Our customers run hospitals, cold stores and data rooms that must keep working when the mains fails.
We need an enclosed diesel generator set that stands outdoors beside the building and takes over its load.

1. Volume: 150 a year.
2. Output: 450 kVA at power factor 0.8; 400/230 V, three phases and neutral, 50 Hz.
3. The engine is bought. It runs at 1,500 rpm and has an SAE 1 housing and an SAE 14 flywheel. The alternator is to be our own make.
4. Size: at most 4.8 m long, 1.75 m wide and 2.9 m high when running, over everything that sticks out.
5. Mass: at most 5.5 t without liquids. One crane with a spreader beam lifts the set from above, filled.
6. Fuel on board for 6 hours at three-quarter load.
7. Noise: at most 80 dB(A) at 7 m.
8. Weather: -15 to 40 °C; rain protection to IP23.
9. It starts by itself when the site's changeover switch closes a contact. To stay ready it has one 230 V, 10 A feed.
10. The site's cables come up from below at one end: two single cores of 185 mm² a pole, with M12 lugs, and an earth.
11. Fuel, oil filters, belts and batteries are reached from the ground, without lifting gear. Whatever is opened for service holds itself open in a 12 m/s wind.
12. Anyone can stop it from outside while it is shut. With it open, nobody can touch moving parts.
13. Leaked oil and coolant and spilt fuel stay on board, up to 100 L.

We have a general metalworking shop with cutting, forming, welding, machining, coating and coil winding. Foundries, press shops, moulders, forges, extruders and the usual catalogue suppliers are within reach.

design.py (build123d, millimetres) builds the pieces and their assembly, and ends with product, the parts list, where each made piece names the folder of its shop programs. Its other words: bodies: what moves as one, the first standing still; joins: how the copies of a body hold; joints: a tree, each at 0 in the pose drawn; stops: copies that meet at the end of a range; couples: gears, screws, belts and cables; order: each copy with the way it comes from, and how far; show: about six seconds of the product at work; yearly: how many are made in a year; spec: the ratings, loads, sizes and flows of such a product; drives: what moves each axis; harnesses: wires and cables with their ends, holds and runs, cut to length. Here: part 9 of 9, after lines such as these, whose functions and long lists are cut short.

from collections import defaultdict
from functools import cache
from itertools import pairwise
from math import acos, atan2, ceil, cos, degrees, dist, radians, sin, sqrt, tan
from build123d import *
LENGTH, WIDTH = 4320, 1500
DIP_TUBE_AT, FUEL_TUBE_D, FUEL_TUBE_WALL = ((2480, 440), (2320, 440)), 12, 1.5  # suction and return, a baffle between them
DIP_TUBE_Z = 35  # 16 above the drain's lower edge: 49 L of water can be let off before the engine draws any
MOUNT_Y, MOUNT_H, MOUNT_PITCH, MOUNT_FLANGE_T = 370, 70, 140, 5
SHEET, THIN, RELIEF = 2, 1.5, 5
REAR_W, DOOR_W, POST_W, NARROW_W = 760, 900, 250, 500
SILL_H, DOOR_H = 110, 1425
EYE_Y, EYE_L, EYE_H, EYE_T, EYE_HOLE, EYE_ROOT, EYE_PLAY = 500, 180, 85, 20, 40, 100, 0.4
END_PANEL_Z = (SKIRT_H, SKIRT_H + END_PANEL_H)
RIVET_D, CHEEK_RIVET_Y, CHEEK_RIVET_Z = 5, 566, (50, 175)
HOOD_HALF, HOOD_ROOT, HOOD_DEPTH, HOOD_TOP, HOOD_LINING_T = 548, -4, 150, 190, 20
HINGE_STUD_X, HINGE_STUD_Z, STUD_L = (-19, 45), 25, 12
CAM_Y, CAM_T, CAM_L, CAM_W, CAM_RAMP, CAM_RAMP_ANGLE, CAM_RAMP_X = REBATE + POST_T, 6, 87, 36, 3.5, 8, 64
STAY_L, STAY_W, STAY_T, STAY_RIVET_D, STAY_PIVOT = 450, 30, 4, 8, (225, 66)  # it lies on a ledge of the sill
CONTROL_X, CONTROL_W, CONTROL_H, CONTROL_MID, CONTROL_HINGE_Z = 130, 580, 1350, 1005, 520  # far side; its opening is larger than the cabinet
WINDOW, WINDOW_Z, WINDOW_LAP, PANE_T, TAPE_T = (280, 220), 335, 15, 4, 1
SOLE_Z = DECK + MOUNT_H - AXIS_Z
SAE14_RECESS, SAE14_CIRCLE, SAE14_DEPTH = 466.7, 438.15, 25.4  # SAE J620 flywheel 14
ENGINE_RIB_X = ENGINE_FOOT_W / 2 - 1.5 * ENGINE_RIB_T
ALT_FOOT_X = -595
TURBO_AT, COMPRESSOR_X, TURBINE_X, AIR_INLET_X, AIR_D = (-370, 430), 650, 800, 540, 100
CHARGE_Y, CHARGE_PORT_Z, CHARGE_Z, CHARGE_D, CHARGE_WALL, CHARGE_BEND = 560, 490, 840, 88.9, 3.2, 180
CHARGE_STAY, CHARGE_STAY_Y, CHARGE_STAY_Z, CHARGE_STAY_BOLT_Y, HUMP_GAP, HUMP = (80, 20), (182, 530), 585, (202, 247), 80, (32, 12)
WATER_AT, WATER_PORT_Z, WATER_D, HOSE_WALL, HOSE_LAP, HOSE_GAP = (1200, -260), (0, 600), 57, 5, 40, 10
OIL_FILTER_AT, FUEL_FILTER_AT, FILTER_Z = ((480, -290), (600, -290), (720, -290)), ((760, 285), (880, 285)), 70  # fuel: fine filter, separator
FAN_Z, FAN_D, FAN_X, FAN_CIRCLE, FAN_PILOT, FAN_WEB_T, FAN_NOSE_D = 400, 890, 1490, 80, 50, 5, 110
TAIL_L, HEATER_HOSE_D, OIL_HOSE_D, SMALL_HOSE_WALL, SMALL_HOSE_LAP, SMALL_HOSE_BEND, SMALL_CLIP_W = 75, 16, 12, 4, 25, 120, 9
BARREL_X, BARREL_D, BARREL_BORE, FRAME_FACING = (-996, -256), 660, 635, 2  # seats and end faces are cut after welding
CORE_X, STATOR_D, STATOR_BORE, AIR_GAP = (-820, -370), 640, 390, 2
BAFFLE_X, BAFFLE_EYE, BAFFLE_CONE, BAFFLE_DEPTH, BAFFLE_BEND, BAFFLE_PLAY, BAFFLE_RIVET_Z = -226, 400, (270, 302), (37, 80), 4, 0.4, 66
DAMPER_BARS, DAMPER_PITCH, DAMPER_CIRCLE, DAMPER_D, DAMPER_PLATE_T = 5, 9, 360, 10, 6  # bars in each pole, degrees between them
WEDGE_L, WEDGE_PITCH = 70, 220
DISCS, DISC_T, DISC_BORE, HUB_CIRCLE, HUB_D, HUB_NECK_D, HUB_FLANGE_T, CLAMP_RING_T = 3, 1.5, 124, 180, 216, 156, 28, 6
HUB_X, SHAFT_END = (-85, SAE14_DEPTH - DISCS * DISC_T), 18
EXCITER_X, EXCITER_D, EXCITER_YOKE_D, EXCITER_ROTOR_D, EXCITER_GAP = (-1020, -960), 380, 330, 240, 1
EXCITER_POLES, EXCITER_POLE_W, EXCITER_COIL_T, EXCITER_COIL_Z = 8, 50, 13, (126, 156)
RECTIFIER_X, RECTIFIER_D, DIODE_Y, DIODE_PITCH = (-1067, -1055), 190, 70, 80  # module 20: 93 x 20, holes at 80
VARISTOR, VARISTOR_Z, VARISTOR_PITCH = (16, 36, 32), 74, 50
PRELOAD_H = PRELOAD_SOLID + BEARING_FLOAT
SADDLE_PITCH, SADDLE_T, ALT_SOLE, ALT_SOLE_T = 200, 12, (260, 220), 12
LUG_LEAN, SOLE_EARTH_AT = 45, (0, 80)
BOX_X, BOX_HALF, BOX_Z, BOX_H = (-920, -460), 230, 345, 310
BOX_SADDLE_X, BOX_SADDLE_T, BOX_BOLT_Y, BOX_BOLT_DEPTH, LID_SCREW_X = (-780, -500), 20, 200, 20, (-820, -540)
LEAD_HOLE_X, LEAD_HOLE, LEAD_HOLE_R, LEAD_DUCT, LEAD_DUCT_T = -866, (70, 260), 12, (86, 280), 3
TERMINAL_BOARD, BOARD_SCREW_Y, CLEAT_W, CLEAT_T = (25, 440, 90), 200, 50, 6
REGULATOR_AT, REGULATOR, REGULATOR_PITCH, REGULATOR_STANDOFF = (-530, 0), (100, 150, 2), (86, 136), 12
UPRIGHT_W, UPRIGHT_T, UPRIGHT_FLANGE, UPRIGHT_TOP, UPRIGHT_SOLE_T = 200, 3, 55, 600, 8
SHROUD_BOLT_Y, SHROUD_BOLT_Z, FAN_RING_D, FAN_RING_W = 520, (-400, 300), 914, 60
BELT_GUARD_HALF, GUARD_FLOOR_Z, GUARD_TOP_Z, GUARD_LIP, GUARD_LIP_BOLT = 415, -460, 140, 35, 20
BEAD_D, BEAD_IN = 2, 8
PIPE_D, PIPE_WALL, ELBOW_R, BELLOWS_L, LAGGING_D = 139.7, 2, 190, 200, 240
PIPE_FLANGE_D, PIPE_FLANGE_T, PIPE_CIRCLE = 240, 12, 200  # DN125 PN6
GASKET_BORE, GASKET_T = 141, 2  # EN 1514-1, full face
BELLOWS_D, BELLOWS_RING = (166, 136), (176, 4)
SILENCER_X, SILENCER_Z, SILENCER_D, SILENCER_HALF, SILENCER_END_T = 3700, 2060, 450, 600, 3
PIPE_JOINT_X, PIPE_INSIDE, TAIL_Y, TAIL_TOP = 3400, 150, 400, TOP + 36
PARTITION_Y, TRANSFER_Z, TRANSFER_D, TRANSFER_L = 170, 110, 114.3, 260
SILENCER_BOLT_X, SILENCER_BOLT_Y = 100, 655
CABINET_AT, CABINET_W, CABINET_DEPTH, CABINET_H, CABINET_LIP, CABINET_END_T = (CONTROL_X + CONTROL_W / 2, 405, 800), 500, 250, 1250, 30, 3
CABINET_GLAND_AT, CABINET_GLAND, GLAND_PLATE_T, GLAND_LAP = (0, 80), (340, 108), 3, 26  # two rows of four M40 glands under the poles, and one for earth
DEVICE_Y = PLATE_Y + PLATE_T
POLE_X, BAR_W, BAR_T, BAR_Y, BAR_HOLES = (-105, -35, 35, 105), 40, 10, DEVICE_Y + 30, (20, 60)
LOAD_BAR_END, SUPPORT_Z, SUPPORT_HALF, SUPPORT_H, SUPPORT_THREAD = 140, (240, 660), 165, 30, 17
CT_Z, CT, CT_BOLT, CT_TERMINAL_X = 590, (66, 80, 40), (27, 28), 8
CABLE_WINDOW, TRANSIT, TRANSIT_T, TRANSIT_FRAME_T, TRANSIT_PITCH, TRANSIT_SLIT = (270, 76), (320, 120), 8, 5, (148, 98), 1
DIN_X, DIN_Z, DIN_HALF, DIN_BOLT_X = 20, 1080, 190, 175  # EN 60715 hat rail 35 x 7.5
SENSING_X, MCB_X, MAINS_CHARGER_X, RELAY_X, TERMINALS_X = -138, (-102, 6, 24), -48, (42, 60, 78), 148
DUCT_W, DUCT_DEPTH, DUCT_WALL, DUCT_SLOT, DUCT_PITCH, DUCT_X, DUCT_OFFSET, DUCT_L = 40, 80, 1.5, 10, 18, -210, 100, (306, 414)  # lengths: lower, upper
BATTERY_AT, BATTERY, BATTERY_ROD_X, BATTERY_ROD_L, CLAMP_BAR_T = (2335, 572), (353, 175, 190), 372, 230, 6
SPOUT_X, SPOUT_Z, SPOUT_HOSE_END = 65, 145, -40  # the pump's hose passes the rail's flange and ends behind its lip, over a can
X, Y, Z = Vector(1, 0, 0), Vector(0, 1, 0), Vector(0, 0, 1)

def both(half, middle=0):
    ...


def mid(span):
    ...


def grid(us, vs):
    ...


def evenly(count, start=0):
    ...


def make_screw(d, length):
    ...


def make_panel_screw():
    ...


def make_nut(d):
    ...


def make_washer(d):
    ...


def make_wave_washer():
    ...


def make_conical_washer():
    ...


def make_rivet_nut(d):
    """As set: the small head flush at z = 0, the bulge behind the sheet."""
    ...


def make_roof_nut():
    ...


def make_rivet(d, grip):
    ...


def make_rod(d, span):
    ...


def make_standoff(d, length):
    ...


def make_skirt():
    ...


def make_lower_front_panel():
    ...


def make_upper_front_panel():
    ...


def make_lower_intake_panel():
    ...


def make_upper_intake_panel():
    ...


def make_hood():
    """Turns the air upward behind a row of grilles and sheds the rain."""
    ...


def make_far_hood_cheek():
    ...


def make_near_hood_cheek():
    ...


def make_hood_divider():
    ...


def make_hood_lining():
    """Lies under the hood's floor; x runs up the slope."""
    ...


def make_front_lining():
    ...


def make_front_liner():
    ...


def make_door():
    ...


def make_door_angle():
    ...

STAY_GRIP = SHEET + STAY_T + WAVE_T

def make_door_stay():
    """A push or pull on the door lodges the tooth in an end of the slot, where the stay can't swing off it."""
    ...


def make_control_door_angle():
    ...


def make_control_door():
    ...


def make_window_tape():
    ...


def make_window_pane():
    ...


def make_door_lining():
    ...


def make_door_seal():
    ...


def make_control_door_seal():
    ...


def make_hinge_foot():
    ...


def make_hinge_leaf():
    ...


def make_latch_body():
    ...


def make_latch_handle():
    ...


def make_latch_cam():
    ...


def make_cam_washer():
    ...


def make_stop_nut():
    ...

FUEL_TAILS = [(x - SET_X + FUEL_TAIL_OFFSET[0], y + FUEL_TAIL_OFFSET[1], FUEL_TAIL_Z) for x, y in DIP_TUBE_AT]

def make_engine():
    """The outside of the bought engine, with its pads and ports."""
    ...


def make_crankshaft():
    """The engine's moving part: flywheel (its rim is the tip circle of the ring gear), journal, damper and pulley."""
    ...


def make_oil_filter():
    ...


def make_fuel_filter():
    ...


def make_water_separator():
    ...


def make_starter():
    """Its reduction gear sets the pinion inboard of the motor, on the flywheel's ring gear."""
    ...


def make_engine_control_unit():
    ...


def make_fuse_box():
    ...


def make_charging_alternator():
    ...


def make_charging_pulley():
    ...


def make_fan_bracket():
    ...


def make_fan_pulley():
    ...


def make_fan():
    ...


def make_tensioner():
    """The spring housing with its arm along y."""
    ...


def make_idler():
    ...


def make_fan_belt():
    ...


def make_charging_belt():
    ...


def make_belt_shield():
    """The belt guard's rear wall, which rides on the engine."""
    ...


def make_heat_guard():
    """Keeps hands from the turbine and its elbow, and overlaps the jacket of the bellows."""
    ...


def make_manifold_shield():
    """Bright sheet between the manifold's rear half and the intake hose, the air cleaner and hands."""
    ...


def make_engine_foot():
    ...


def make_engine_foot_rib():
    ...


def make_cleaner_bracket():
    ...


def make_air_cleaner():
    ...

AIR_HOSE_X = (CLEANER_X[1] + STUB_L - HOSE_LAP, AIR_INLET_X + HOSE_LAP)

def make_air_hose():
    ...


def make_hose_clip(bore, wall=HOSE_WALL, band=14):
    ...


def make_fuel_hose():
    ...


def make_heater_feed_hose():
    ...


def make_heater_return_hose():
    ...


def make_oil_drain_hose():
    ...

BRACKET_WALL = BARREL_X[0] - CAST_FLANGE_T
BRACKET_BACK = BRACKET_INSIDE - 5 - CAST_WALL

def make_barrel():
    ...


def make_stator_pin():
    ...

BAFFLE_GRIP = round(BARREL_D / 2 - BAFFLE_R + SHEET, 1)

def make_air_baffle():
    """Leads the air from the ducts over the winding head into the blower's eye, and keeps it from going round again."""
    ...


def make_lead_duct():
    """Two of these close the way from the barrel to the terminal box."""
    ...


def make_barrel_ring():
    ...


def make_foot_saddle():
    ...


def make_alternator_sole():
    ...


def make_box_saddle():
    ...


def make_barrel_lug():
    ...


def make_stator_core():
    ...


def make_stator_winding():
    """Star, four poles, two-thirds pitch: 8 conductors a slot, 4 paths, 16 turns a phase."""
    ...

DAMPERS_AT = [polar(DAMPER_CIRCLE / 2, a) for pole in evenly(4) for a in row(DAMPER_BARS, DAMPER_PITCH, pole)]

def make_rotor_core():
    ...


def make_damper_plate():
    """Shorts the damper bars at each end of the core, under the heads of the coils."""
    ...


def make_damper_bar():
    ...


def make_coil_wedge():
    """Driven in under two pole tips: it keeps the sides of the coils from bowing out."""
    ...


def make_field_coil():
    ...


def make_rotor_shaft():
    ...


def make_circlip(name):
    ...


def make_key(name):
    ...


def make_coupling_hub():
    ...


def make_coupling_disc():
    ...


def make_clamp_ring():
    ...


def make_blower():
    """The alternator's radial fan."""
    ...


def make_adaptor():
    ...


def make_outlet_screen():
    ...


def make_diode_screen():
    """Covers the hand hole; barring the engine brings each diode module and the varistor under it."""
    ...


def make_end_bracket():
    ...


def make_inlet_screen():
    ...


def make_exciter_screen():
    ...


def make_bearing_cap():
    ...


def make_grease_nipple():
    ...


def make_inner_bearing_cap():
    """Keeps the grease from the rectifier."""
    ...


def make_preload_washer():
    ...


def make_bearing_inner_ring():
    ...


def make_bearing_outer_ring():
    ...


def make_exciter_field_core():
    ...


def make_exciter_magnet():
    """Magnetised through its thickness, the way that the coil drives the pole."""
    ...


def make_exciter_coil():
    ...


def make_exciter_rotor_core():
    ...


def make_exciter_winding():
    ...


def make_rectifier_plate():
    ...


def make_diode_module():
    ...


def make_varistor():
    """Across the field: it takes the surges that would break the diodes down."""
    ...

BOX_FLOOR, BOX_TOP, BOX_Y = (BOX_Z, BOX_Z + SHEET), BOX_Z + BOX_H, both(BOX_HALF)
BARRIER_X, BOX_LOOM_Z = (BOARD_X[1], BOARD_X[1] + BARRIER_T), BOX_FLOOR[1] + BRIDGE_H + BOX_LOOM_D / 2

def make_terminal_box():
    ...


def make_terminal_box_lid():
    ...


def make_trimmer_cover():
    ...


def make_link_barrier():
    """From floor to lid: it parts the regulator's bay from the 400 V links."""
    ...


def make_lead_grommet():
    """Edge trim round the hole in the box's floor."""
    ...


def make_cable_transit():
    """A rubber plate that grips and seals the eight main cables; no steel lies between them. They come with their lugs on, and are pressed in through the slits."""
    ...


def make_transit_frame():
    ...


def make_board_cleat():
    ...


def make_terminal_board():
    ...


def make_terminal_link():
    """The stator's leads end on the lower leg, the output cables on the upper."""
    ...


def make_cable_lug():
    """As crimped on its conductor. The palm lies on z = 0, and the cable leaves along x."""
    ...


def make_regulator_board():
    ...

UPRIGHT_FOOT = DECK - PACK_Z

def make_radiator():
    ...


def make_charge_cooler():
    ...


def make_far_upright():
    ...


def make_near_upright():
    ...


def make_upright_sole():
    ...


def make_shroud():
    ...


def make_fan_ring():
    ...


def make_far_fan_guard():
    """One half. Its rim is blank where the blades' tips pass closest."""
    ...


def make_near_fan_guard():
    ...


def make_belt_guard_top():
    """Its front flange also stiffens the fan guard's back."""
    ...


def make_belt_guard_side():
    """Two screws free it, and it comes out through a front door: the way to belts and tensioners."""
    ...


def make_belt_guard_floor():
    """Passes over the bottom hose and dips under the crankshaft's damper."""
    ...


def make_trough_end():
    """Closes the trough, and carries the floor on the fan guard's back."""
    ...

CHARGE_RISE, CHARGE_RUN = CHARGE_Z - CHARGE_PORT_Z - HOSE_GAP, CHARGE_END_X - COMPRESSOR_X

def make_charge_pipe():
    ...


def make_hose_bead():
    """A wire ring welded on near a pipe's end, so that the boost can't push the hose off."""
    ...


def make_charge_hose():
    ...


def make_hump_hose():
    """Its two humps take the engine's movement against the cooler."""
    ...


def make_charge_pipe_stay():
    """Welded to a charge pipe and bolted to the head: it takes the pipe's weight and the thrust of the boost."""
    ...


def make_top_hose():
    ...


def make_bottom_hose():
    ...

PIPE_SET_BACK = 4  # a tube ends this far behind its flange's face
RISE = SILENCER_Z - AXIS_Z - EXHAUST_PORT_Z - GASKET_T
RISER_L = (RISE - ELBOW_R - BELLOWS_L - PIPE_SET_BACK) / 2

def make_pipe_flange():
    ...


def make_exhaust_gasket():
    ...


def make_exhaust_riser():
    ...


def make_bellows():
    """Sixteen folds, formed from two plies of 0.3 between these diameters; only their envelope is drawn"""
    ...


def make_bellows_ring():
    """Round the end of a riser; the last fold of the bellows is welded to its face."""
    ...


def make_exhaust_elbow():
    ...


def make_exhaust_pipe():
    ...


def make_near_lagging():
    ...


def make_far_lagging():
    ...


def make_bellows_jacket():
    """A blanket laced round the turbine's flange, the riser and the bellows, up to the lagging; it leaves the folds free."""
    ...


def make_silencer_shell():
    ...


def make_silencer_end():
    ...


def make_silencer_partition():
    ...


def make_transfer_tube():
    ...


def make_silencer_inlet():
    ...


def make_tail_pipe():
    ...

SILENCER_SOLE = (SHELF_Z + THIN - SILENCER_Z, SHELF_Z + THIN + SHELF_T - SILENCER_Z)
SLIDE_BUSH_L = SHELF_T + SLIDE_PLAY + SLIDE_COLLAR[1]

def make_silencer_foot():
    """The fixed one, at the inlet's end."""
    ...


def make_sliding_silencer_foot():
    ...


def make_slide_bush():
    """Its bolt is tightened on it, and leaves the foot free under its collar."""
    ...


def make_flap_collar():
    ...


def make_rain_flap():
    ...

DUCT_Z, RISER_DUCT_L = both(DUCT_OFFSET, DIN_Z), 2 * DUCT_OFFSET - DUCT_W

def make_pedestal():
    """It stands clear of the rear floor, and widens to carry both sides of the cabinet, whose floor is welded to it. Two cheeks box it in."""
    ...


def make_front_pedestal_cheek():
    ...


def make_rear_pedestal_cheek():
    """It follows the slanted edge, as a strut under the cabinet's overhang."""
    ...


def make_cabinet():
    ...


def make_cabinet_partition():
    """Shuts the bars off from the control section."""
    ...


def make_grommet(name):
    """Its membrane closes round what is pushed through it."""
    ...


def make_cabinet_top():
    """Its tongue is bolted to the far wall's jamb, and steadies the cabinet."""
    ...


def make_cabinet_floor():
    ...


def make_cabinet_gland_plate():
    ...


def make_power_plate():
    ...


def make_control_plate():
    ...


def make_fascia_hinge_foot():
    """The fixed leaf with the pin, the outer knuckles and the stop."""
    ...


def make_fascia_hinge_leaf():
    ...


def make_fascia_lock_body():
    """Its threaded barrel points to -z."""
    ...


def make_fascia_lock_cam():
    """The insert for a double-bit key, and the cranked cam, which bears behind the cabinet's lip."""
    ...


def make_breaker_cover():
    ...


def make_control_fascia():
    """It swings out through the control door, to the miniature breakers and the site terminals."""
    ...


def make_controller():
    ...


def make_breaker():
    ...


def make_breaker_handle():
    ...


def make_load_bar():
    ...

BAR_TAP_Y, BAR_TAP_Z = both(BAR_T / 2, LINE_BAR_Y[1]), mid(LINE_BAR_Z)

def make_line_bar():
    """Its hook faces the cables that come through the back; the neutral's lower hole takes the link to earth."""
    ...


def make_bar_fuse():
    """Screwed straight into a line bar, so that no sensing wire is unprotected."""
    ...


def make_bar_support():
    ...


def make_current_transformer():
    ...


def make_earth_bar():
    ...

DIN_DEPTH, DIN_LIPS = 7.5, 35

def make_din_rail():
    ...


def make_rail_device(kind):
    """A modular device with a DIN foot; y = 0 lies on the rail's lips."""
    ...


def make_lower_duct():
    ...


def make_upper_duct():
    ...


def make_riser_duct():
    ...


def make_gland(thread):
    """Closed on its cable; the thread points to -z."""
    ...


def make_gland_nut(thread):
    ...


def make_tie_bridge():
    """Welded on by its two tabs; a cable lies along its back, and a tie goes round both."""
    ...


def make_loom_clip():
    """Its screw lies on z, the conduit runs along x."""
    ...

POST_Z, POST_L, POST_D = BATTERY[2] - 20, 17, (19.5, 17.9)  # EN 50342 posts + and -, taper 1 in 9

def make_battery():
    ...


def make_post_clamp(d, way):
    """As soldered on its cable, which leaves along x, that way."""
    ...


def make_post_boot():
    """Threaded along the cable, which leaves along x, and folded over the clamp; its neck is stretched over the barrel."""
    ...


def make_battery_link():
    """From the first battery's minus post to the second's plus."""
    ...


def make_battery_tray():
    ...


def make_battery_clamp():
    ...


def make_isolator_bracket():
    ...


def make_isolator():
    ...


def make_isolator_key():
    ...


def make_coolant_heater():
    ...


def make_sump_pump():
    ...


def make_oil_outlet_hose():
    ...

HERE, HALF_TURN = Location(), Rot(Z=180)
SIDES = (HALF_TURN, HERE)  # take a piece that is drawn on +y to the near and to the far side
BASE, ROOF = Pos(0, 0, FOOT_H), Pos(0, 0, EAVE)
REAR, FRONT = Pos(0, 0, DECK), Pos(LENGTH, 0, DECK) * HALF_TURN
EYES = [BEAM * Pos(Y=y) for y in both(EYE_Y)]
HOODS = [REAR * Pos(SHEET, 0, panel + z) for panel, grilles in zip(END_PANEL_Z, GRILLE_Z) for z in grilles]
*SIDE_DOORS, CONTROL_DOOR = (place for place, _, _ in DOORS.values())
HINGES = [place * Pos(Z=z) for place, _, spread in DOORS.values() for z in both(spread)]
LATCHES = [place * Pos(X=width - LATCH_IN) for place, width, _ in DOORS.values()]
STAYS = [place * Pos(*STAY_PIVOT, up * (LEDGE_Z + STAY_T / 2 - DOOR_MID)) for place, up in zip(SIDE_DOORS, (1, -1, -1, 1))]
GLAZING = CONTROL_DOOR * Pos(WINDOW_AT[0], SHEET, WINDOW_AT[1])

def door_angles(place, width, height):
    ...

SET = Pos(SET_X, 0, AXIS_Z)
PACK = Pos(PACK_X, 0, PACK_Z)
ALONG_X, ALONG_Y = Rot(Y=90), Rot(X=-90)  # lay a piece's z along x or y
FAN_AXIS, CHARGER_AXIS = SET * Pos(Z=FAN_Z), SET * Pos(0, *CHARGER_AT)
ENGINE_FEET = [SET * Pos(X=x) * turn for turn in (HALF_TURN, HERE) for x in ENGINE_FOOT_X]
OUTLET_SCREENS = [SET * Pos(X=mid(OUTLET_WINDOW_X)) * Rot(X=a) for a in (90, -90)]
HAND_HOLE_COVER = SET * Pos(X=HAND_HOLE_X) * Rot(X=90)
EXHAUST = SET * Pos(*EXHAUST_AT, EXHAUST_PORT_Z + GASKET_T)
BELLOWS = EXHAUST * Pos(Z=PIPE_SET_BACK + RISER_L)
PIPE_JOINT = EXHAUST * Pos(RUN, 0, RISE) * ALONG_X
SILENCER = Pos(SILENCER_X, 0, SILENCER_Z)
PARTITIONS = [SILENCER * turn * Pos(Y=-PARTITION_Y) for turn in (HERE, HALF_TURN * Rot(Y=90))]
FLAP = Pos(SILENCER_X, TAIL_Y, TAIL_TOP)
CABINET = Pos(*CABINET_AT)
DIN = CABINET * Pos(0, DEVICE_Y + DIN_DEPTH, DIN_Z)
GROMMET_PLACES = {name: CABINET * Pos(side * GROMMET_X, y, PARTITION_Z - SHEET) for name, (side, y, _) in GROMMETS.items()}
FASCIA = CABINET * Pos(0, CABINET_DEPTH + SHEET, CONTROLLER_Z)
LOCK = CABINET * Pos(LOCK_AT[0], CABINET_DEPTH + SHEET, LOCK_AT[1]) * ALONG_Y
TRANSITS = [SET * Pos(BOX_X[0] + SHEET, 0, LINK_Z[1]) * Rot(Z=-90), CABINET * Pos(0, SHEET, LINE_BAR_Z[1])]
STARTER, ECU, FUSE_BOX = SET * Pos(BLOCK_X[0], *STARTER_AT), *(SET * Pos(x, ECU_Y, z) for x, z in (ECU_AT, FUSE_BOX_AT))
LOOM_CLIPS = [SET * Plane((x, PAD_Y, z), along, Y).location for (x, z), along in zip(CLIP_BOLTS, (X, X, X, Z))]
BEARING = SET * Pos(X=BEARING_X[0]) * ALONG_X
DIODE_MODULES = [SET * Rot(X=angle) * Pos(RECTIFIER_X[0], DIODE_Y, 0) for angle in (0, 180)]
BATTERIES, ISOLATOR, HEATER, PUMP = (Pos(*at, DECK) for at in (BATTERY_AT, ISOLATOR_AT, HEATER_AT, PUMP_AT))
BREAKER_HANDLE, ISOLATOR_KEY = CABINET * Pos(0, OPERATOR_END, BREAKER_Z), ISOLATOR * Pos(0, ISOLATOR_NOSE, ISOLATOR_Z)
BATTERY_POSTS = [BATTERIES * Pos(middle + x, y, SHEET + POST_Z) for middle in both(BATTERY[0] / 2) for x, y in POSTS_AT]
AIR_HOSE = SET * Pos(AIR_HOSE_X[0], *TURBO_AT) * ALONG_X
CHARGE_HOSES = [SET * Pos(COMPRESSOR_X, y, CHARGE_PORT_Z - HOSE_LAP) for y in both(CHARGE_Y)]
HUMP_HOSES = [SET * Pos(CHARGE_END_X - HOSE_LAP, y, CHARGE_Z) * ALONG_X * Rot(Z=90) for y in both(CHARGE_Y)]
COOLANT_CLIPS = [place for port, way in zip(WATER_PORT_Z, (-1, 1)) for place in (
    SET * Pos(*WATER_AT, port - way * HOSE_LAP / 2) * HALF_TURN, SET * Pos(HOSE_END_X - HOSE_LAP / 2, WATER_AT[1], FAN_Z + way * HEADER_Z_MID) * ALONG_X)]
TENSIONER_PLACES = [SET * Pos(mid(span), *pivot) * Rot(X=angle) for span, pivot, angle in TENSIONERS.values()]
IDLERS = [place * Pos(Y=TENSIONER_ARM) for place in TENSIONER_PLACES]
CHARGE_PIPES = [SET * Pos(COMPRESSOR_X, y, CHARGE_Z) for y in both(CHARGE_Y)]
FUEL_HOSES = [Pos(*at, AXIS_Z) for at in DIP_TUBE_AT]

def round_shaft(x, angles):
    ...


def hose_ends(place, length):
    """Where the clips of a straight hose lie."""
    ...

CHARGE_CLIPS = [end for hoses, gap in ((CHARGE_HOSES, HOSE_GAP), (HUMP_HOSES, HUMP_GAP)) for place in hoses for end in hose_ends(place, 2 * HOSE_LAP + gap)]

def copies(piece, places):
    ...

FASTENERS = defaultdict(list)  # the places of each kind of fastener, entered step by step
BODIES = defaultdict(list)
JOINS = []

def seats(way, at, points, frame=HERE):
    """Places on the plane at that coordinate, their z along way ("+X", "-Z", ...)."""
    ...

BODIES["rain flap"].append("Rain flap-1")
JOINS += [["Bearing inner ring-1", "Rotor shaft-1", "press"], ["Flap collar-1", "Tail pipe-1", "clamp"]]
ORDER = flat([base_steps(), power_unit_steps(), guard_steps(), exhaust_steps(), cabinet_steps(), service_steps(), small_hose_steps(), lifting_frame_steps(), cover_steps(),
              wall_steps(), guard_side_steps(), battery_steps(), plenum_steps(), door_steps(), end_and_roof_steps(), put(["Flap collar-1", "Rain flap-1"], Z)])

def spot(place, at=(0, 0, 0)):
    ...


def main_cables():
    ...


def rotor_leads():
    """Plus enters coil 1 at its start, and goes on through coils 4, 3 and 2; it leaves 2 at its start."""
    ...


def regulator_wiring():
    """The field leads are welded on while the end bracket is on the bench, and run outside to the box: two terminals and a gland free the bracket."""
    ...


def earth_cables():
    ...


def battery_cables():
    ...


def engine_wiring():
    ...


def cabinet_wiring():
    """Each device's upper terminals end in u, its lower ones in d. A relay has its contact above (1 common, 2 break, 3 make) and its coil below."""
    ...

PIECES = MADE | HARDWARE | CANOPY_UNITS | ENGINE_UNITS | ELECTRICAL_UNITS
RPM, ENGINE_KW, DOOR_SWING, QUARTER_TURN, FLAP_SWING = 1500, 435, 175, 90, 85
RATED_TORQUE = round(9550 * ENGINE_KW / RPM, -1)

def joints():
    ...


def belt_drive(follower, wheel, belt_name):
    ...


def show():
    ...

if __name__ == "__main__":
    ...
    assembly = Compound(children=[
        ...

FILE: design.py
        *copies(make_skirt(), (REAR, FRONT)),  # Skirt
        REAR * Pos(Z=END_PANEL_Z[0]) * make_lower_intake_panel(),  # Lower intake panel-1
        REAR * Pos(Z=END_PANEL_Z[1]) * make_upper_intake_panel(),  # Upper intake panel-1
        FRONT * Pos(Z=END_PANEL_Z[0]) * make_lower_front_panel(),  # Lower front panel-1
        FRONT * Pos(Z=END_PANEL_Z[1]) * make_upper_front_panel(),  # Upper front panel-1
        *copies(make_front_lining(), [FRONT * Pos(Z=z) for z in END_PANEL_Z]),  # Front lining
        *copies(make_front_liner(), [FRONT * Pos(Z=z) for z in END_PANEL_Z]),  # Front liner
        *copies(make_hood(), HOODS),  # Hood
        *copies(make_near_hood_cheek(), HOODS),  # Near hood cheek
        *copies(make_far_hood_cheek(), HOODS),  # Far hood cheek
        *copies(make_hood_divider(), HOODS),  # Hood divider
        *copies(make_hood_lining(), [hood * Pos(Z=HOOD_ROOT) * Rot(Y=-45) for hood in HOODS]),  # Hood lining

        *copies(make_door(), SIDE_DOORS),  # Door
        *copies(make_door_angle(), [angle for place in SIDE_DOORS for angle in door_angles(place, DOOR_W, DOOR_H)]),  # Door angle
        *copies(make_door_lining(), SIDE_DOORS),  # Door lining
        *copies(make_door_seal(), SIDE_DOORS),  # Door seal
        *copies(make_door_stay(), STAYS),  # Door stay
        CONTROL_DOOR * make_control_door(),  # Control door-1
        *copies(make_control_door_angle(), door_angles(CONTROL_DOOR, CONTROL_W, CONTROL_H)),  # Control door angle
        CONTROL_DOOR * make_control_door_seal(),  # Control door seal-1
        GLAZING * make_window_tape(),  # Window tape-1
        GLAZING * Pos(Y=TAPE_T) * make_window_pane(),  # Window pane-1
        *copies(make_hinge_foot(), HINGES),  # Hinge foot
        *copies(make_hinge_leaf(), HINGES),  # Hinge leaf
        *copies(make_latch_body(), LATCHES),  # Latch body
        *copies(make_latch_handle(), LATCHES),  # Latch handle
        *copies(make_latch_cam(), [latch * Pos(Y=CAM_Y) * ALONG_Y for latch in LATCHES]),  # Latch cam

        SET * make_engine(),  # Engine-1
        SET * make_crankshaft(),  # Crankshaft-1
        *copies(make_oil_filter(), [SET * Pos(*at, FILTER_Z) for at in OIL_FILTER_AT]),  # Oil filter
        SET * Pos(*FUEL_FILTER_AT[0], FILTER_Z) * make_fuel_filter(),  # Fuel filter-1
        SET * Pos(*FUEL_FILTER_AT[1], FILTER_Z) * make_water_separator(),  # Water separator-1
        STARTER * make_starter(),  # Starter-1
        ECU * make_engine_control_unit(),  # Engine control unit-1
        FUSE_BOX * make_fuse_box(),  # Fuse box-1
        *copies(make_loom_clip(), LOOM_CLIPS),  # Loom clip
        CHARGER_AXIS * make_charging_alternator(),  # Charging alternator-1
        CHARGER_AXIS * make_charging_pulley(),  # Charging pulley-1
        *copies(make_tensioner(), TENSIONER_PLACES),  # Tensioner

        *copies(make_idler(), IDLERS),  # Idler
        FAN_AXIS * make_fan_bracket(),  # Fan bracket-1
        FAN_AXIS * make_fan_pulley(),  # Fan pulley-1
        FAN_AXIS * Pos(X=FAN_X) * make_fan(),  # Fan-1
        SET * make_fan_belt(),  # Fan belt-1
        SET * make_charging_belt(),  # Charging belt-1
        SET * make_belt_shield(),  # Belt shield-1
        SET * make_heat_guard(),  # Heat guard-1
        SET * make_manifold_shield(),  # Manifold shield-1
        *copies(make_engine_foot(), ENGINE_FEET),  # Engine foot
        *copies(make_engine_foot_rib(), [foot * Pos(X=x) for foot in ENGINE_FEET for x in both(ENGINE_RIB_X)]),  # Engine foot rib
        SET * make_cleaner_bracket(),  # Cleaner bracket-1
        SET * make_air_cleaner(),  # Air cleaner-1
        AIR_HOSE * make_air_hose(),  # Air hose-1
        *copies(make_hose_clip(AIR_D), hose_ends(AIR_HOSE, AIR_HOSE_X[1] - AIR_HOSE_X[0])),  # Air hose clip
        *copies(make_fuel_hose(), FUEL_HOSES),  # Fuel hose
        SET * make_heater_feed_hose(),  # Heater feed hose-1
        SET * make_heater_return_hose(),  # Heater return hose-1
        SET * make_oil_drain_hose(),  # Oil drain hose-1

        SET * make_barrel(),  # Barrel-1
        *copies(make_barrel_ring(), [SET * Pos(X=x) * turn for x, turn in zip(BARREL_X, (HERE, HALF_TURN))]),  # Barrel ring
        *copies(make_foot_saddle(), [SET * Pos(X=x) for x in both(SADDLE_PITCH / 2, ALT_FOOT_X)]),  # Foot saddle
        *copies(make_alternator_sole(), [SET * Pos(X=ALT_FOOT_X) * turn * Pos(0, MOUNT_Y, SOLE_Z) for turn in SIDES]),  # Alternator sole
        *copies(make_box_saddle(), [SET * Pos(X=x) for x in BOX_SADDLE_X]),  # Box saddle
        *copies(make_barrel_lug(), round_shaft(ALT_FOOT_X, both(LUG_LEAN))),  # Barrel lug
        *copies(make_lead_duct(), [SET * Pos(X=LEAD_HOLE_X) * turn for turn in SIDES]),  # Lead duct
        SET * make_stator_core(),  # Stator core-1
        SET * make_stator_winding(),  # Stator winding-1
        SET * make_rotor_shaft(),  # Rotor shaft-1
        SET * make_rotor_core(),  # Rotor core-1
        *copies(make_damper_bar(), [SET * Pos(0, *at) for at in DAMPERS_AT]),  # Damper bar
        *copies(make_damper_plate(), [SET * Pos(X=x) for x in (CORE_X[0] - DAMPER_PLATE_T, CORE_X[1])]),  # Damper plate
        *copies(make_field_coil(), round_shaft(mid(CORE_X), evenly(4))),  # Field coil
        *copies(make_coil_wedge(), [place for x in both(WEDGE_PITCH / 2, mid(CORE_X)) for place in round_shaft(x, evenly(4))]),  # Coil wedge
        SET * make_exciter_rotor_core(),  # Exciter rotor core-1
        SET * make_exciter_winding(),  # Exciter winding-1
        SET * make_exciter_field_core(),  # Exciter field core-1
        SET * make_exciter_magnet(),  # Exciter magnet-1
        *copies(make_exciter_coil(), round_shaft(mid(EXCITER_X), evenly(EXCITER_POLES))),  # Exciter coil
        SET * make_rectifier_plate(),  # Rectifier plate-1
        DIODE_MODULES[0] * make_diode_module(),  # Plus diode module-1
        DIODE_MODULES[1] * make_diode_module(),  # Minus diode module-1
        HAND_HOLE_COVER * make_diode_screen(),  # Diode screen-1
        SET * Pos(X=BAFFLE_X) * Rot(Y=-90) * make_air_baffle(),  # Air baffle-1
        *copies(make_rivet(RIVET_D, BAFFLE_GRIP), FASTENERS["Baffle rivet"]),  # Baffle rivet
        *copies(make_stator_pin(), FASTENERS["Stator pin"]),  # Stator pin
        SET * Pos(RECTIFIER_X[0], 0, VARISTOR_Z) * make_varistor(),  # Varistor-1
        BEARING * make_bearing_inner_ring(),  # Bearing inner ring-1
        BEARING * make_bearing_outer_ring(),  # Bearing outer ring-1
        BEARING * Pos(Z=-PRELOAD_H) * make_preload_washer(),  # Preload washer-1
        SET * make_circlip("Circlip"),  # Circlip-1
        SET * make_circlip("Rectifier circlip"),  # Rectifier circlip-1
        SET * make_circlip("Blower circlip"),  # Blower circlip-1
        SET * make_bearing_cap(),  # Bearing cap-1
        SET * make_inner_bearing_cap(),  # Inner bearing cap-1
        SET * make_blower(),  # Blower-1
        SET * make_key("Hub key"),  # Hub key-1
        SET * make_key("Blower key"),  # Blower key-1
        SET * make_key("Rectifier key"),  # Rectifier key-1
        SET * make_coupling_hub(),  # Coupling hub-1
        *copies(make_coupling_disc(), [SET * Pos(X=HUB_X[1] + k * DISC_T) for k in range(DISCS)]),  # Coupling disc
        SET * Pos(X=SAE14_DEPTH) * make_clamp_ring(),  # Clamp ring-1
        SET * make_adaptor(),  # Adaptor-1
        SET * make_end_bracket(),  # End bracket-1
        *copies(make_outlet_screen(), OUTLET_SCREENS),  # Outlet screen
        SET * Pos(X=BRACKET_WALL - THIN) * make_inlet_screen(),  # Inlet screen-1
        SET * Pos(X=BRACKET_BACK - THIN) * make_exciter_screen(),  # Exciter screen-1
        SET * make_terminal_box(),  # Terminal box-1
        SET * make_terminal_box_lid(),  # Terminal box lid-1
        SET * Pos(Z=BOX_TOP + 2 * SHEET) * make_trimmer_cover(),  # Trimmer cover-1
        SET * make_link_barrier(),  # Link barrier-1
        SET * Pos(LEAD_HOLE_X, 0, BOX_Z) * make_lead_grommet(),  # Lead grommet-1
        *copies(make_board_cleat(), [SET * Pos(X=BARRIER_X[1] + CLEAT_T / 2) * turn * Pos(Y=BOARD_SCREW_Y) for turn in SIDES]),  # Board cleat
        SET * make_terminal_board(),  # Terminal board-1
        *copies(make_terminal_link(), [SET * Pos(Y=y) for y in POLE_X]),  # Terminal link
        SET * Pos(*REGULATOR_AT, BOX_Z + REGULATOR_STANDOFF) * make_regulator_board(),  # Regulator board-1
        *copies(make_cable_transit(), TRANSITS),  # Cable transit
        *copies(make_transit_frame(), [place * Pos(Y=TRANSIT_T) for place in TRANSITS]),  # Transit frame

        PACK * make_radiator(),  # Radiator-1
        PACK * make_charge_cooler(),  # Charge cooler-1
        PACK * make_near_upright(),  # Near upright-1
        PACK * make_far_upright(),  # Far upright-1
        *copies(make_upright_sole(), [PACK * Pos(-UPRIGHT_W / 2, 0, UPRIGHT_FOOT) * turn for turn in SIDES]),  # Upright sole
        PACK * make_shroud(),  # Shroud-1
        FAN_AXIS * Pos(X=FAN_X - FAN_RING_W / 2) * ALONG_X * make_fan_ring(),  # Fan ring-1
        PACK * make_near_fan_guard(),  # Near fan guard-1
        PACK * make_far_fan_guard(),  # Far fan guard-1
        PACK * make_belt_guard_top(),  # Belt guard top-1
        *copies(make_belt_guard_side(), (PACK * Pos(Z=GUARD_FLOOR_Z + GUARD_TOP_Z) * Rot(X=180), PACK)),  # Belt guard side
        PACK * make_belt_guard_floor(),  # Belt guard floor-1
        PACK * make_trough_end(),  # Trough end-1
        *copies(make_charge_pipe(), CHARGE_PIPES),  # Charge pipe
        *copies(make_hose_bead(), [pipe * end for pipe in CHARGE_PIPES for end in (Pos(Z=BEAD_IN - CHARGE_RISE), Pos(X=CHARGE_RUN - BEAD_IN) * ALONG_X)]),  # Hose bead
        *copies(make_charge_hose(), CHARGE_HOSES),  # Charge hose
        *copies(make_hump_hose(), HUMP_HOSES),  # Hump hose
        *copies(make_charge_pipe_stay(), [SET * Pos(COMPRESSOR_X, 0, CHARGE_STAY_Z) * turn for turn in SIDES]),  # Charge pipe stay
        *copies(make_hose_clip(CHARGE_D), CHARGE_CLIPS),  # Charge hose clip
        SET * Pos(*WATER_AT) * make_top_hose(),  # Top hose-1
        SET * Pos(*WATER_AT) * make_bottom_hose(),  # Bottom hose-1
        *copies(make_hose_clip(WATER_D), COOLANT_CLIPS),  # Coolant hose clip

        *copies(make_exhaust_gasket(), [joint * Pos(Z=-GASKET_T) for joint in (EXHAUST, PIPE_JOINT)]),  # Exhaust gasket
        *copies(make_pipe_flange(), (EXHAUST, PIPE_JOINT * Pos(Z=-GASKET_T - PIPE_FLANGE_T), PIPE_JOINT)),  # Pipe flange
        *copies(make_exhaust_riser(), [BELLOWS * Pos(Z=z) for z in (-RISER_L, BELLOWS_L)]),  # Exhaust riser
        *copies(make_bellows_ring(), [BELLOWS * Pos(Z=z) for z in (-BELLOWS_RING[1], BELLOWS_L)]),  # Bellows ring
        BELLOWS * make_bellows(),  # Bellows-1
        EXHAUST * Pos(Z=RISE - ELBOW_R) * make_exhaust_elbow(),  # Exhaust elbow-1
        EXHAUST * Pos(ELBOW_R, 0, RISE) * ALONG_X * make_exhaust_pipe(),  # Exhaust pipe-1
        EXHAUST * make_near_lagging(),  # Near lagging-1
        EXHAUST * make_far_lagging(),  # Far lagging-1
        EXHAUST * make_bellows_jacket(),  # Bellows jacket-1
        SILENCER * make_silencer_shell(),  # Silencer shell-1
        *copies(make_silencer_end(), [SILENCER * Pos(Y=y) for y in both(SILENCER_HALF - SILENCER_END_T / 2)]),  # Silencer end
        *copies(make_silencer_partition(), PARTITIONS),  # Silencer partition
        *copies(make_transfer_tube(), [wall * Pos(0, -TRANSFER_L / 2, z) * ALONG_Y for wall in PARTITIONS for z in both(TRANSFER_Z)]),  # Transfer tube
        PIPE_JOINT * Pos(Z=PIPE_SET_BACK) * make_silencer_inlet(),  # Silencer inlet-1
        SILENCER * Pos(0, TAIL_Y, PIPE_INSIDE) * make_tail_pipe(),  # Tail pipe-1
        SILENCER * HALF_TURN * make_silencer_foot(),  # Silencer foot-1
        SILENCER * make_sliding_silencer_foot(),  # Sliding silencer foot-1
        *copies(make_slide_bush(), seats("-Z", SILENCER_SOLE[0] + SLIDE_BUSH_L, grid(both(SILENCER_BOLT_X), [SILENCER_BOLT_Y]), SILENCER)),  # Slide bush
        FLAP * make_flap_collar(),  # Flap collar-1
        FLAP * make_rain_flap(),  # Rain flap-1

        CABINET * make_pedestal(),  # Pedestal-1
        CABINET * make_front_pedestal_cheek(),  # Front pedestal cheek-1
        CABINET * make_rear_pedestal_cheek(),  # Rear pedestal cheek-1
        CABINET * make_cabinet(),  # Cabinet-1
        CABINET * Pos(Z=-CABINET_END_T) * make_cabinet_floor(),  # Cabinet floor-1
        CABINET * Pos(Z=CABINET_H) * make_cabinet_top(),  # Cabinet top-1
        CABINET * Pos(*CABINET_GLAND_AT, -CABINET_END_T - GLAND_PLATE_T) * make_cabinet_gland_plate(),  # Cabinet gland plate-1
        CABINET * Pos(Y=CABINET_DEPTH) * make_breaker_cover(),  # Breaker cover-1
        CABINET * Pos(Y=CABINET_DEPTH) * make_control_fascia(),  # Control fascia-1
        FASCIA * make_controller(),  # Controller-1
        CABINET * make_cabinet_partition(),  # Cabinet partition-1
        GROMMET_PLACES["Loom grommet"] * make_grommet("Loom grommet"),  # Loom grommet-1
        GROMMET_PLACES["Heater grommet"] * make_grommet("Heater grommet"),  # Heater grommet-1
        GROMMET_PLACES["Control grommet"] * make_grommet("Control grommet"),  # Control grommet-1
        GROMMET_PLACES["Site grommet"] * make_grommet("Site grommet"),  # Site grommet-1
        CABINET * make_fascia_hinge_foot(),  # Fascia hinge foot-1
        CABINET * make_fascia_hinge_leaf(),  # Fascia hinge leaf-1
        LOCK * make_fascia_lock_body(),  # Fascia lock body-1
        LOCK * make_fascia_lock_cam(),  # Fascia lock cam-1
        LOCK * Pos(Z=-SHEET) * Rot(X=180) * make_stop_nut(),  # Fascia lock nut-1
        CABINET * make_power_plate(),  # Power plate-1
        CABINET * make_breaker(),  # Breaker-1
        BREAKER_HANDLE * make_breaker_handle(),  # Breaker handle-1
        *copies(make_line_bar(), [CABINET * Pos(X=x) for x in POLE_X]),  # Line bar
        *copies(make_load_bar(), [CABINET * Pos(x, BAR_Y) for x in POLE_X]),  # Load bar
        *copies(make_bar_support(), [CABINET * Pos(Z=z) for z in SUPPORT_Z]),  # Bar support
        *copies(make_current_transformer(), [CABINET * Pos(x, 0, CT_Z) for x in POLE_X[1:]]),  # Current transformer
        CABINET * make_earth_bar(),  # Earth bar-1
        *copies(make_bar_fuse(), [CABINET * Pos(x, BAR_TAP_Y[1], BAR_TAP_Z) for x in POLE_X[1:]]),  # Bar fuse
        CABINET * make_control_plate(),  # Control plate-1
        DIN * Pos(DIN_X, -DIN_DEPTH) * make_din_rail(),  # DIN rail-1
        CABINET * Pos(DUCT_X, DEVICE_Y, DUCT_Z[0]) * make_lower_duct(),  # Lower duct-1
        CABINET * Pos(DUCT_X, DEVICE_Y, DUCT_Z[1]) * make_upper_duct(),  # Upper duct-1
        CABINET * Pos(DUCT_X + DUCT_W / 2, DEVICE_Y, DIN_Z - RISER_DUCT_L / 2) * Rot(Y=-90) * make_riser_duct(),  # Riser duct-1
        DIN * Pos(X=SENSING_X) * make_rail_device("Sensing breaker"),  # Sensing breaker-1
        *copies(make_rail_device("Miniature breaker"), [DIN * Pos(X=x) for x in MCB_X]),  # Miniature breaker
        *copies(make_rail_device("Relay"), [DIN * Pos(X=x) for x in RELAY_X]),  # Relay
        DIN * Pos(X=TERMINALS_X) * make_rail_device("Terminal strip"),  # Terminal strip-1
        DIN * Pos(X=MAINS_CHARGER_X) * make_rail_device("Battery charger"),  # Battery charger-1

        BATTERIES * make_battery_tray(),  # Battery tray-1
        *copies(make_battery(), [BATTERIES * Pos(x, 0, SHEET) for x in both(BATTERY[0] / 2)]),  # Battery
        BATTERIES * Pos(Z=SHEET + BATTERY[2]) * make_battery_clamp(),  # Battery clamp-1
        BATTERY_POSTS[0] * make_post_clamp(POST_D[0], -1),  # Plus clamp-1
        BATTERY_POSTS[0] * HALF_TURN * make_post_boot(),  # Plus boot-1
        BATTERY_POSTS[1] * make_battery_link(),  # Battery link-1
        BATTERY_POSTS[3] * make_post_clamp(POST_D[1], 1),  # Minus clamp-1
        BATTERY_POSTS[3] * make_post_boot(),  # Minus boot-1
        ISOLATOR * make_isolator_bracket(),  # Isolator bracket-1
        ISOLATOR * make_isolator(),  # Isolator-1
        ISOLATOR_KEY * make_isolator_key(),  # Isolator key-1
        HEATER * make_coolant_heater(),  # Coolant heater-1
        PUMP * make_sump_pump(),  # Sump pump-1
        PUMP * Pos(SPOUT_X, 0, SPOUT_HOSE_END) * make_oil_outlet_hose(),  # Oil outlet hose-1

        *copies(make_tie_bridge(), FASTENERS["Base tie bridge"]),  # Base tie bridge
        *copies(make_tie_bridge(), FASTENERS["Box tie bridge"]),  # Box tie bridge
        *copies(make_tie_bridge(), FASTENERS["Cabinet tie bridge"]),  # Cabinet tie bridge
        *copies(make_tie_bridge(), FASTENERS["Fascia tie bridge"]),  # Fascia tie bridge
        *copies(make_tie_bridge(), FASTENERS["Post tie bridge"]),  # Post tie bridge
        *copies(make_rod(8, (-BATTERY_ROD_L, 0)), FASTENERS["Battery rod"]),  # Battery rod
        *copies(make_cable_lug(), FASTENERS["Cable lug"]),  # Cable lug
        *copies(make_cam_washer(), FASTENERS["Cam washer"]),  # Cam washer
        *copies(make_conical_washer(), FASTENERS["Conical washer"]),  # Conical washer
        *copies(make_gland(16), FASTENERS["Gland M16"]),  # Gland M16
        *copies(make_gland(20), FASTENERS["Gland M20"]),  # Gland M20
        *copies(make_gland(25), FASTENERS["Gland M25"]),  # Gland M25
        *copies(make_gland(32), FASTENERS["Gland M32"]),  # Gland M32
        *copies(make_gland_nut(16), FASTENERS["Gland nut M16"]),  # Gland nut M16
        *copies(make_gland_nut(20), FASTENERS["Gland nut M20"]),  # Gland nut M20
        *copies(make_gland_nut(25), FASTENERS["Gland nut M25"]),  # Gland nut M25
        *copies(make_gland_nut(32), FASTENERS["Gland nut M32"]),  # Gland nut M32
        *copies(make_grease_nipple(), FASTENERS["Grease nipple"]),  # Grease nipple
        *copies(make_panel_screw(), FASTENERS["Gutter screw"]),  # Gutter screw
        *copies(make_rivet(RIVET_D, SHEET + THIN), FASTENERS["Hood rivet"]),  # Hood rivet
        *copies(make_hose_clip(12, SMALL_HOSE_WALL, SMALL_CLIP_W), FASTENERS["Hose clip 12"]),  # Hose clip 12
        *copies(make_hose_clip(16, SMALL_HOSE_WALL, SMALL_CLIP_W), FASTENERS["Hose clip 16"]),  # Hose clip 16
        *copies(make_nut(5), FASTENERS["Nut M5"]),  # Nut M5
        *copies(make_nut(6), FASTENERS["Nut M6"]),  # Nut M6
        *copies(make_nut(8), FASTENERS["Nut M8"]),  # Nut M8
        *copies(make_nut(10), FASTENERS["Nut M10"]),  # Nut M10
        *copies(make_nut(12), FASTENERS["Nut M12"]),  # Nut M12
        *copies(make_nut(16), FASTENERS["Nut M16"]),  # Nut M16
        *copies(make_panel_screw(), FASTENERS["Panel screw"]),  # Panel screw
        *copies(make_rivet_nut(6), FASTENERS["Rivet nut M6"]),  # Rivet nut M6
        *copies(make_rivet_nut(8), FASTENERS["Rivet nut M8"]),  # Rivet nut M8
        *copies(make_roof_nut(), FASTENERS["Roof nut"]),  # Roof nut
        *copies(make_screw(4, 8), FASTENERS["Screw M4x8"]),  # Screw M4x8
        *copies(make_screw(5, 10), FASTENERS["Screw M5x10"]),  # Screw M5x10
        *copies(make_screw(5, 16), FASTENERS["Screw M5x16"]),  # Screw M5x16
        *copies(make_screw(6, 12), FASTENERS["Screw M6x12"]),  # Screw M6x12
        *copies(make_screw(6, 16), FASTENERS["Screw M6x16"]),  # Screw M6x16
        *copies(make_screw(6, 25), FASTENERS["Screw M6x25"]),  # Screw M6x25
        *copies(make_screw(6, 40), FASTENERS["Screw M6x40"]),  # Screw M6x40
        *copies(make_screw(6, 60), FASTENERS["Screw M6x60"]),  # Screw M6x60
        *copies(make_screw(8, 16), FASTENERS["Screw M8x16"]),  # Screw M8x16
        *copies(make_screw(8, 20), FASTENERS["Screw M8x20"]),  # Screw M8x20
        *copies(make_screw(8, 25), FASTENERS["Screw M8x25"]),  # Screw M8x25
        *copies(make_screw(8, 30), FASTENERS["Screw M8x30"]),  # Screw M8x30
        *copies(make_screw(8, 40), FASTENERS["Screw M8x40"]),  # Screw M8x40
        *copies(make_screw(8, 70), FASTENERS["Screw M8x70"]),  # Screw M8x70
        *copies(make_screw(10, 20), FASTENERS["Screw M10x20"]),  # Screw M10x20
        *copies(make_screw(10, 25), FASTENERS["Screw M10x25"]),  # Screw M10x25
        *copies(make_screw(10, 30), FASTENERS["Screw M10x30"]),  # Screw M10x30
        *copies(make_screw(10, 35), FASTENERS["Screw M10x35"]),  # Screw M10x35
        *copies(make_screw(10, 60), FASTENERS["Screw M10x60"]),  # Screw M10x60
        *copies(make_screw(12, 20), FASTENERS["Screw M12x20"]),  # Screw M12x20
        *copies(make_screw(12, 25), FASTENERS["Screw M12x25"]),  # Screw M12x25
        *copies(make_screw(12, 30), FASTENERS["Screw M12x30"]),  # Screw M12x30
        *copies(make_screw(12, 35), FASTENERS["Screw M12x35"]),  # Screw M12x35
        *copies(make_screw(12, 40), FASTENERS["Screw M12x40"]),  # Screw M12x40
        *copies(make_screw(12, 45), FASTENERS["Screw M12x45"]),  # Screw M12x45
        *copies(make_screw(16, 30), FASTENERS["Screw M16x30"]),  # Screw M16x30
        *copies(make_screw(16, 35), FASTENERS["Screw M16x35"]),  # Screw M16x35
        *copies(make_screw(16, 40), FASTENERS["Screw M16x40"]),  # Screw M16x40
        *copies(make_screw(16, 45), FASTENERS["Screw M16x45"]),  # Screw M16x45
        *copies(make_rod(8, (0, STUD_L)), FASTENERS["Skirt stud"]),  # Skirt stud
        *copies(make_rod(6, (0, STUD_L)), FASTENERS["Earth stud"]),  # Earth stud
        *copies(make_standoff(4, 12), FASTENERS["Standoff M4x12"]),  # Standoff M4x12

        *copies(make_standoff(6, 20), FASTENERS["Standoff M6x20"]),  # Standoff M6x20
        *copies(make_standoff(6, 40), FASTENERS["Standoff M6x40"]),  # Standoff M6x40
        *copies(make_rivet(STAY_RIVET_D, STAY_GRIP), FASTENERS["Stay rivet"]),  # Stay rivet
        *copies(make_washer(6), FASTENERS["Washer M6"]),  # Washer M6
        *copies(make_washer(8), FASTENERS["Washer M8"]),  # Washer M8
        *copies(make_washer(16), FASTENERS["Washer M16"]),  # Washer M16
        *copies(make_wave_washer(), FASTENERS["Wave washer"]),  # Wave washer
        *copies(make_nut(12), FASTENERS["Weld nut M12"]),  # Weld nut M12
    ])

product = {
    "name": "Enclosed diesel generator set, 450 kVA",
    "yearly": 150,
    "pieces": PIECES,
    "bodies": {"frame": ["Tank tub-1"], **BODIES},
    "joins": JOINS,
    "joints": list(joints()),
    "stops": [{"joint": "rain flap", "at": 0, "between": ["Rain flap-1", "Tail pipe-1"]}],
    "couples": [belt_drive("fan", "Fan pulley-1", "Fan belt-1"), belt_drive("fan idler", "Idler-1", "Fan belt-1"),
                belt_drive("charging rotor", "Charging pulley-1", "Charging belt-1"), belt_drive("charging idler", "Idler-2", "Charging belt-1")],
    "drives": [{"joint": "crank", "by": ["Engine-1", "Crankshaft-1"], "rated": RATED_TORQUE, "peak": RATED_TORQUE, "speed": 6 * RPM, "brake": False}],
    "harnesses": [*main_cables(), *rotor_leads(), *regulator_wiring(), *earth_cables(), *battery_cables(), *engine_wiring(), *cabinet_wiring()],
    "order": ORDER,
    "show": show(),
    "spec": {
        "volts": 400, "amps": 650, "hz": 50, "watts": 360000, "ka": 5, "watts_lost": 23000, "cooling": "IC01", "ip": "IP23",
        "size": [LENGTH, None, 2450],
        "grams": 4700000,
        "loads": [{"on": f"Lifting eye-{n}", "newtons": 30000, "way": [0, 0, 1], "at": spot(eye, Z * 1.5 * EYE_HOLE)} for n, eye in enumerate(EYES, 1)]
        + [{"joint": "crank", "newton_metres": RATED_TORQUE}],
        "hot": {"Exhaust pipe-1": 520, "Bellows-1": 520, "Silencer shell-1": 350, "Coolant heater-1": 60},
        "flows": [{"of": "exhaust gas", "bar": 0.1, "in": spot(EXHAUST, Z * PIPE_FLANGE_T), "out": spot(FLAP, -Z * PIPE_FLANGE_T), "open": {"rain flap": FLAP_SWING}, "bore": 100},
                  {"of": "diesel", "bar": 0.5, "in": spot(BASE, (*DIP_TUBE_AT[0], 2 * DIP_TUBE_Z)), "out": spot(SET, FUEL_TAILS[0]), "bore": 8}],
        "mates": [["Engine-1", "SAE housing 1"], ["Adaptor-1", "SAE adaptor 1"], ["Crankshaft-1", "SAE flywheel 14"], [f"Coupling disc-{DISCS}", "SAE disc 14"],
                  ["DIN rail-1", "DIN rail"], ["Miniature breaker-1", "DIN foot"], ["Load bar-1", "bar end 40"], ["Current transformer-1", "CT window 40"],
                  ["Far post-1", "22 mm hole"], ["Cabinet-1", "gland hole M25"], ["Battery-1", "battery post +"], ["Cable lug-1", "lug M12"]],
    },
}
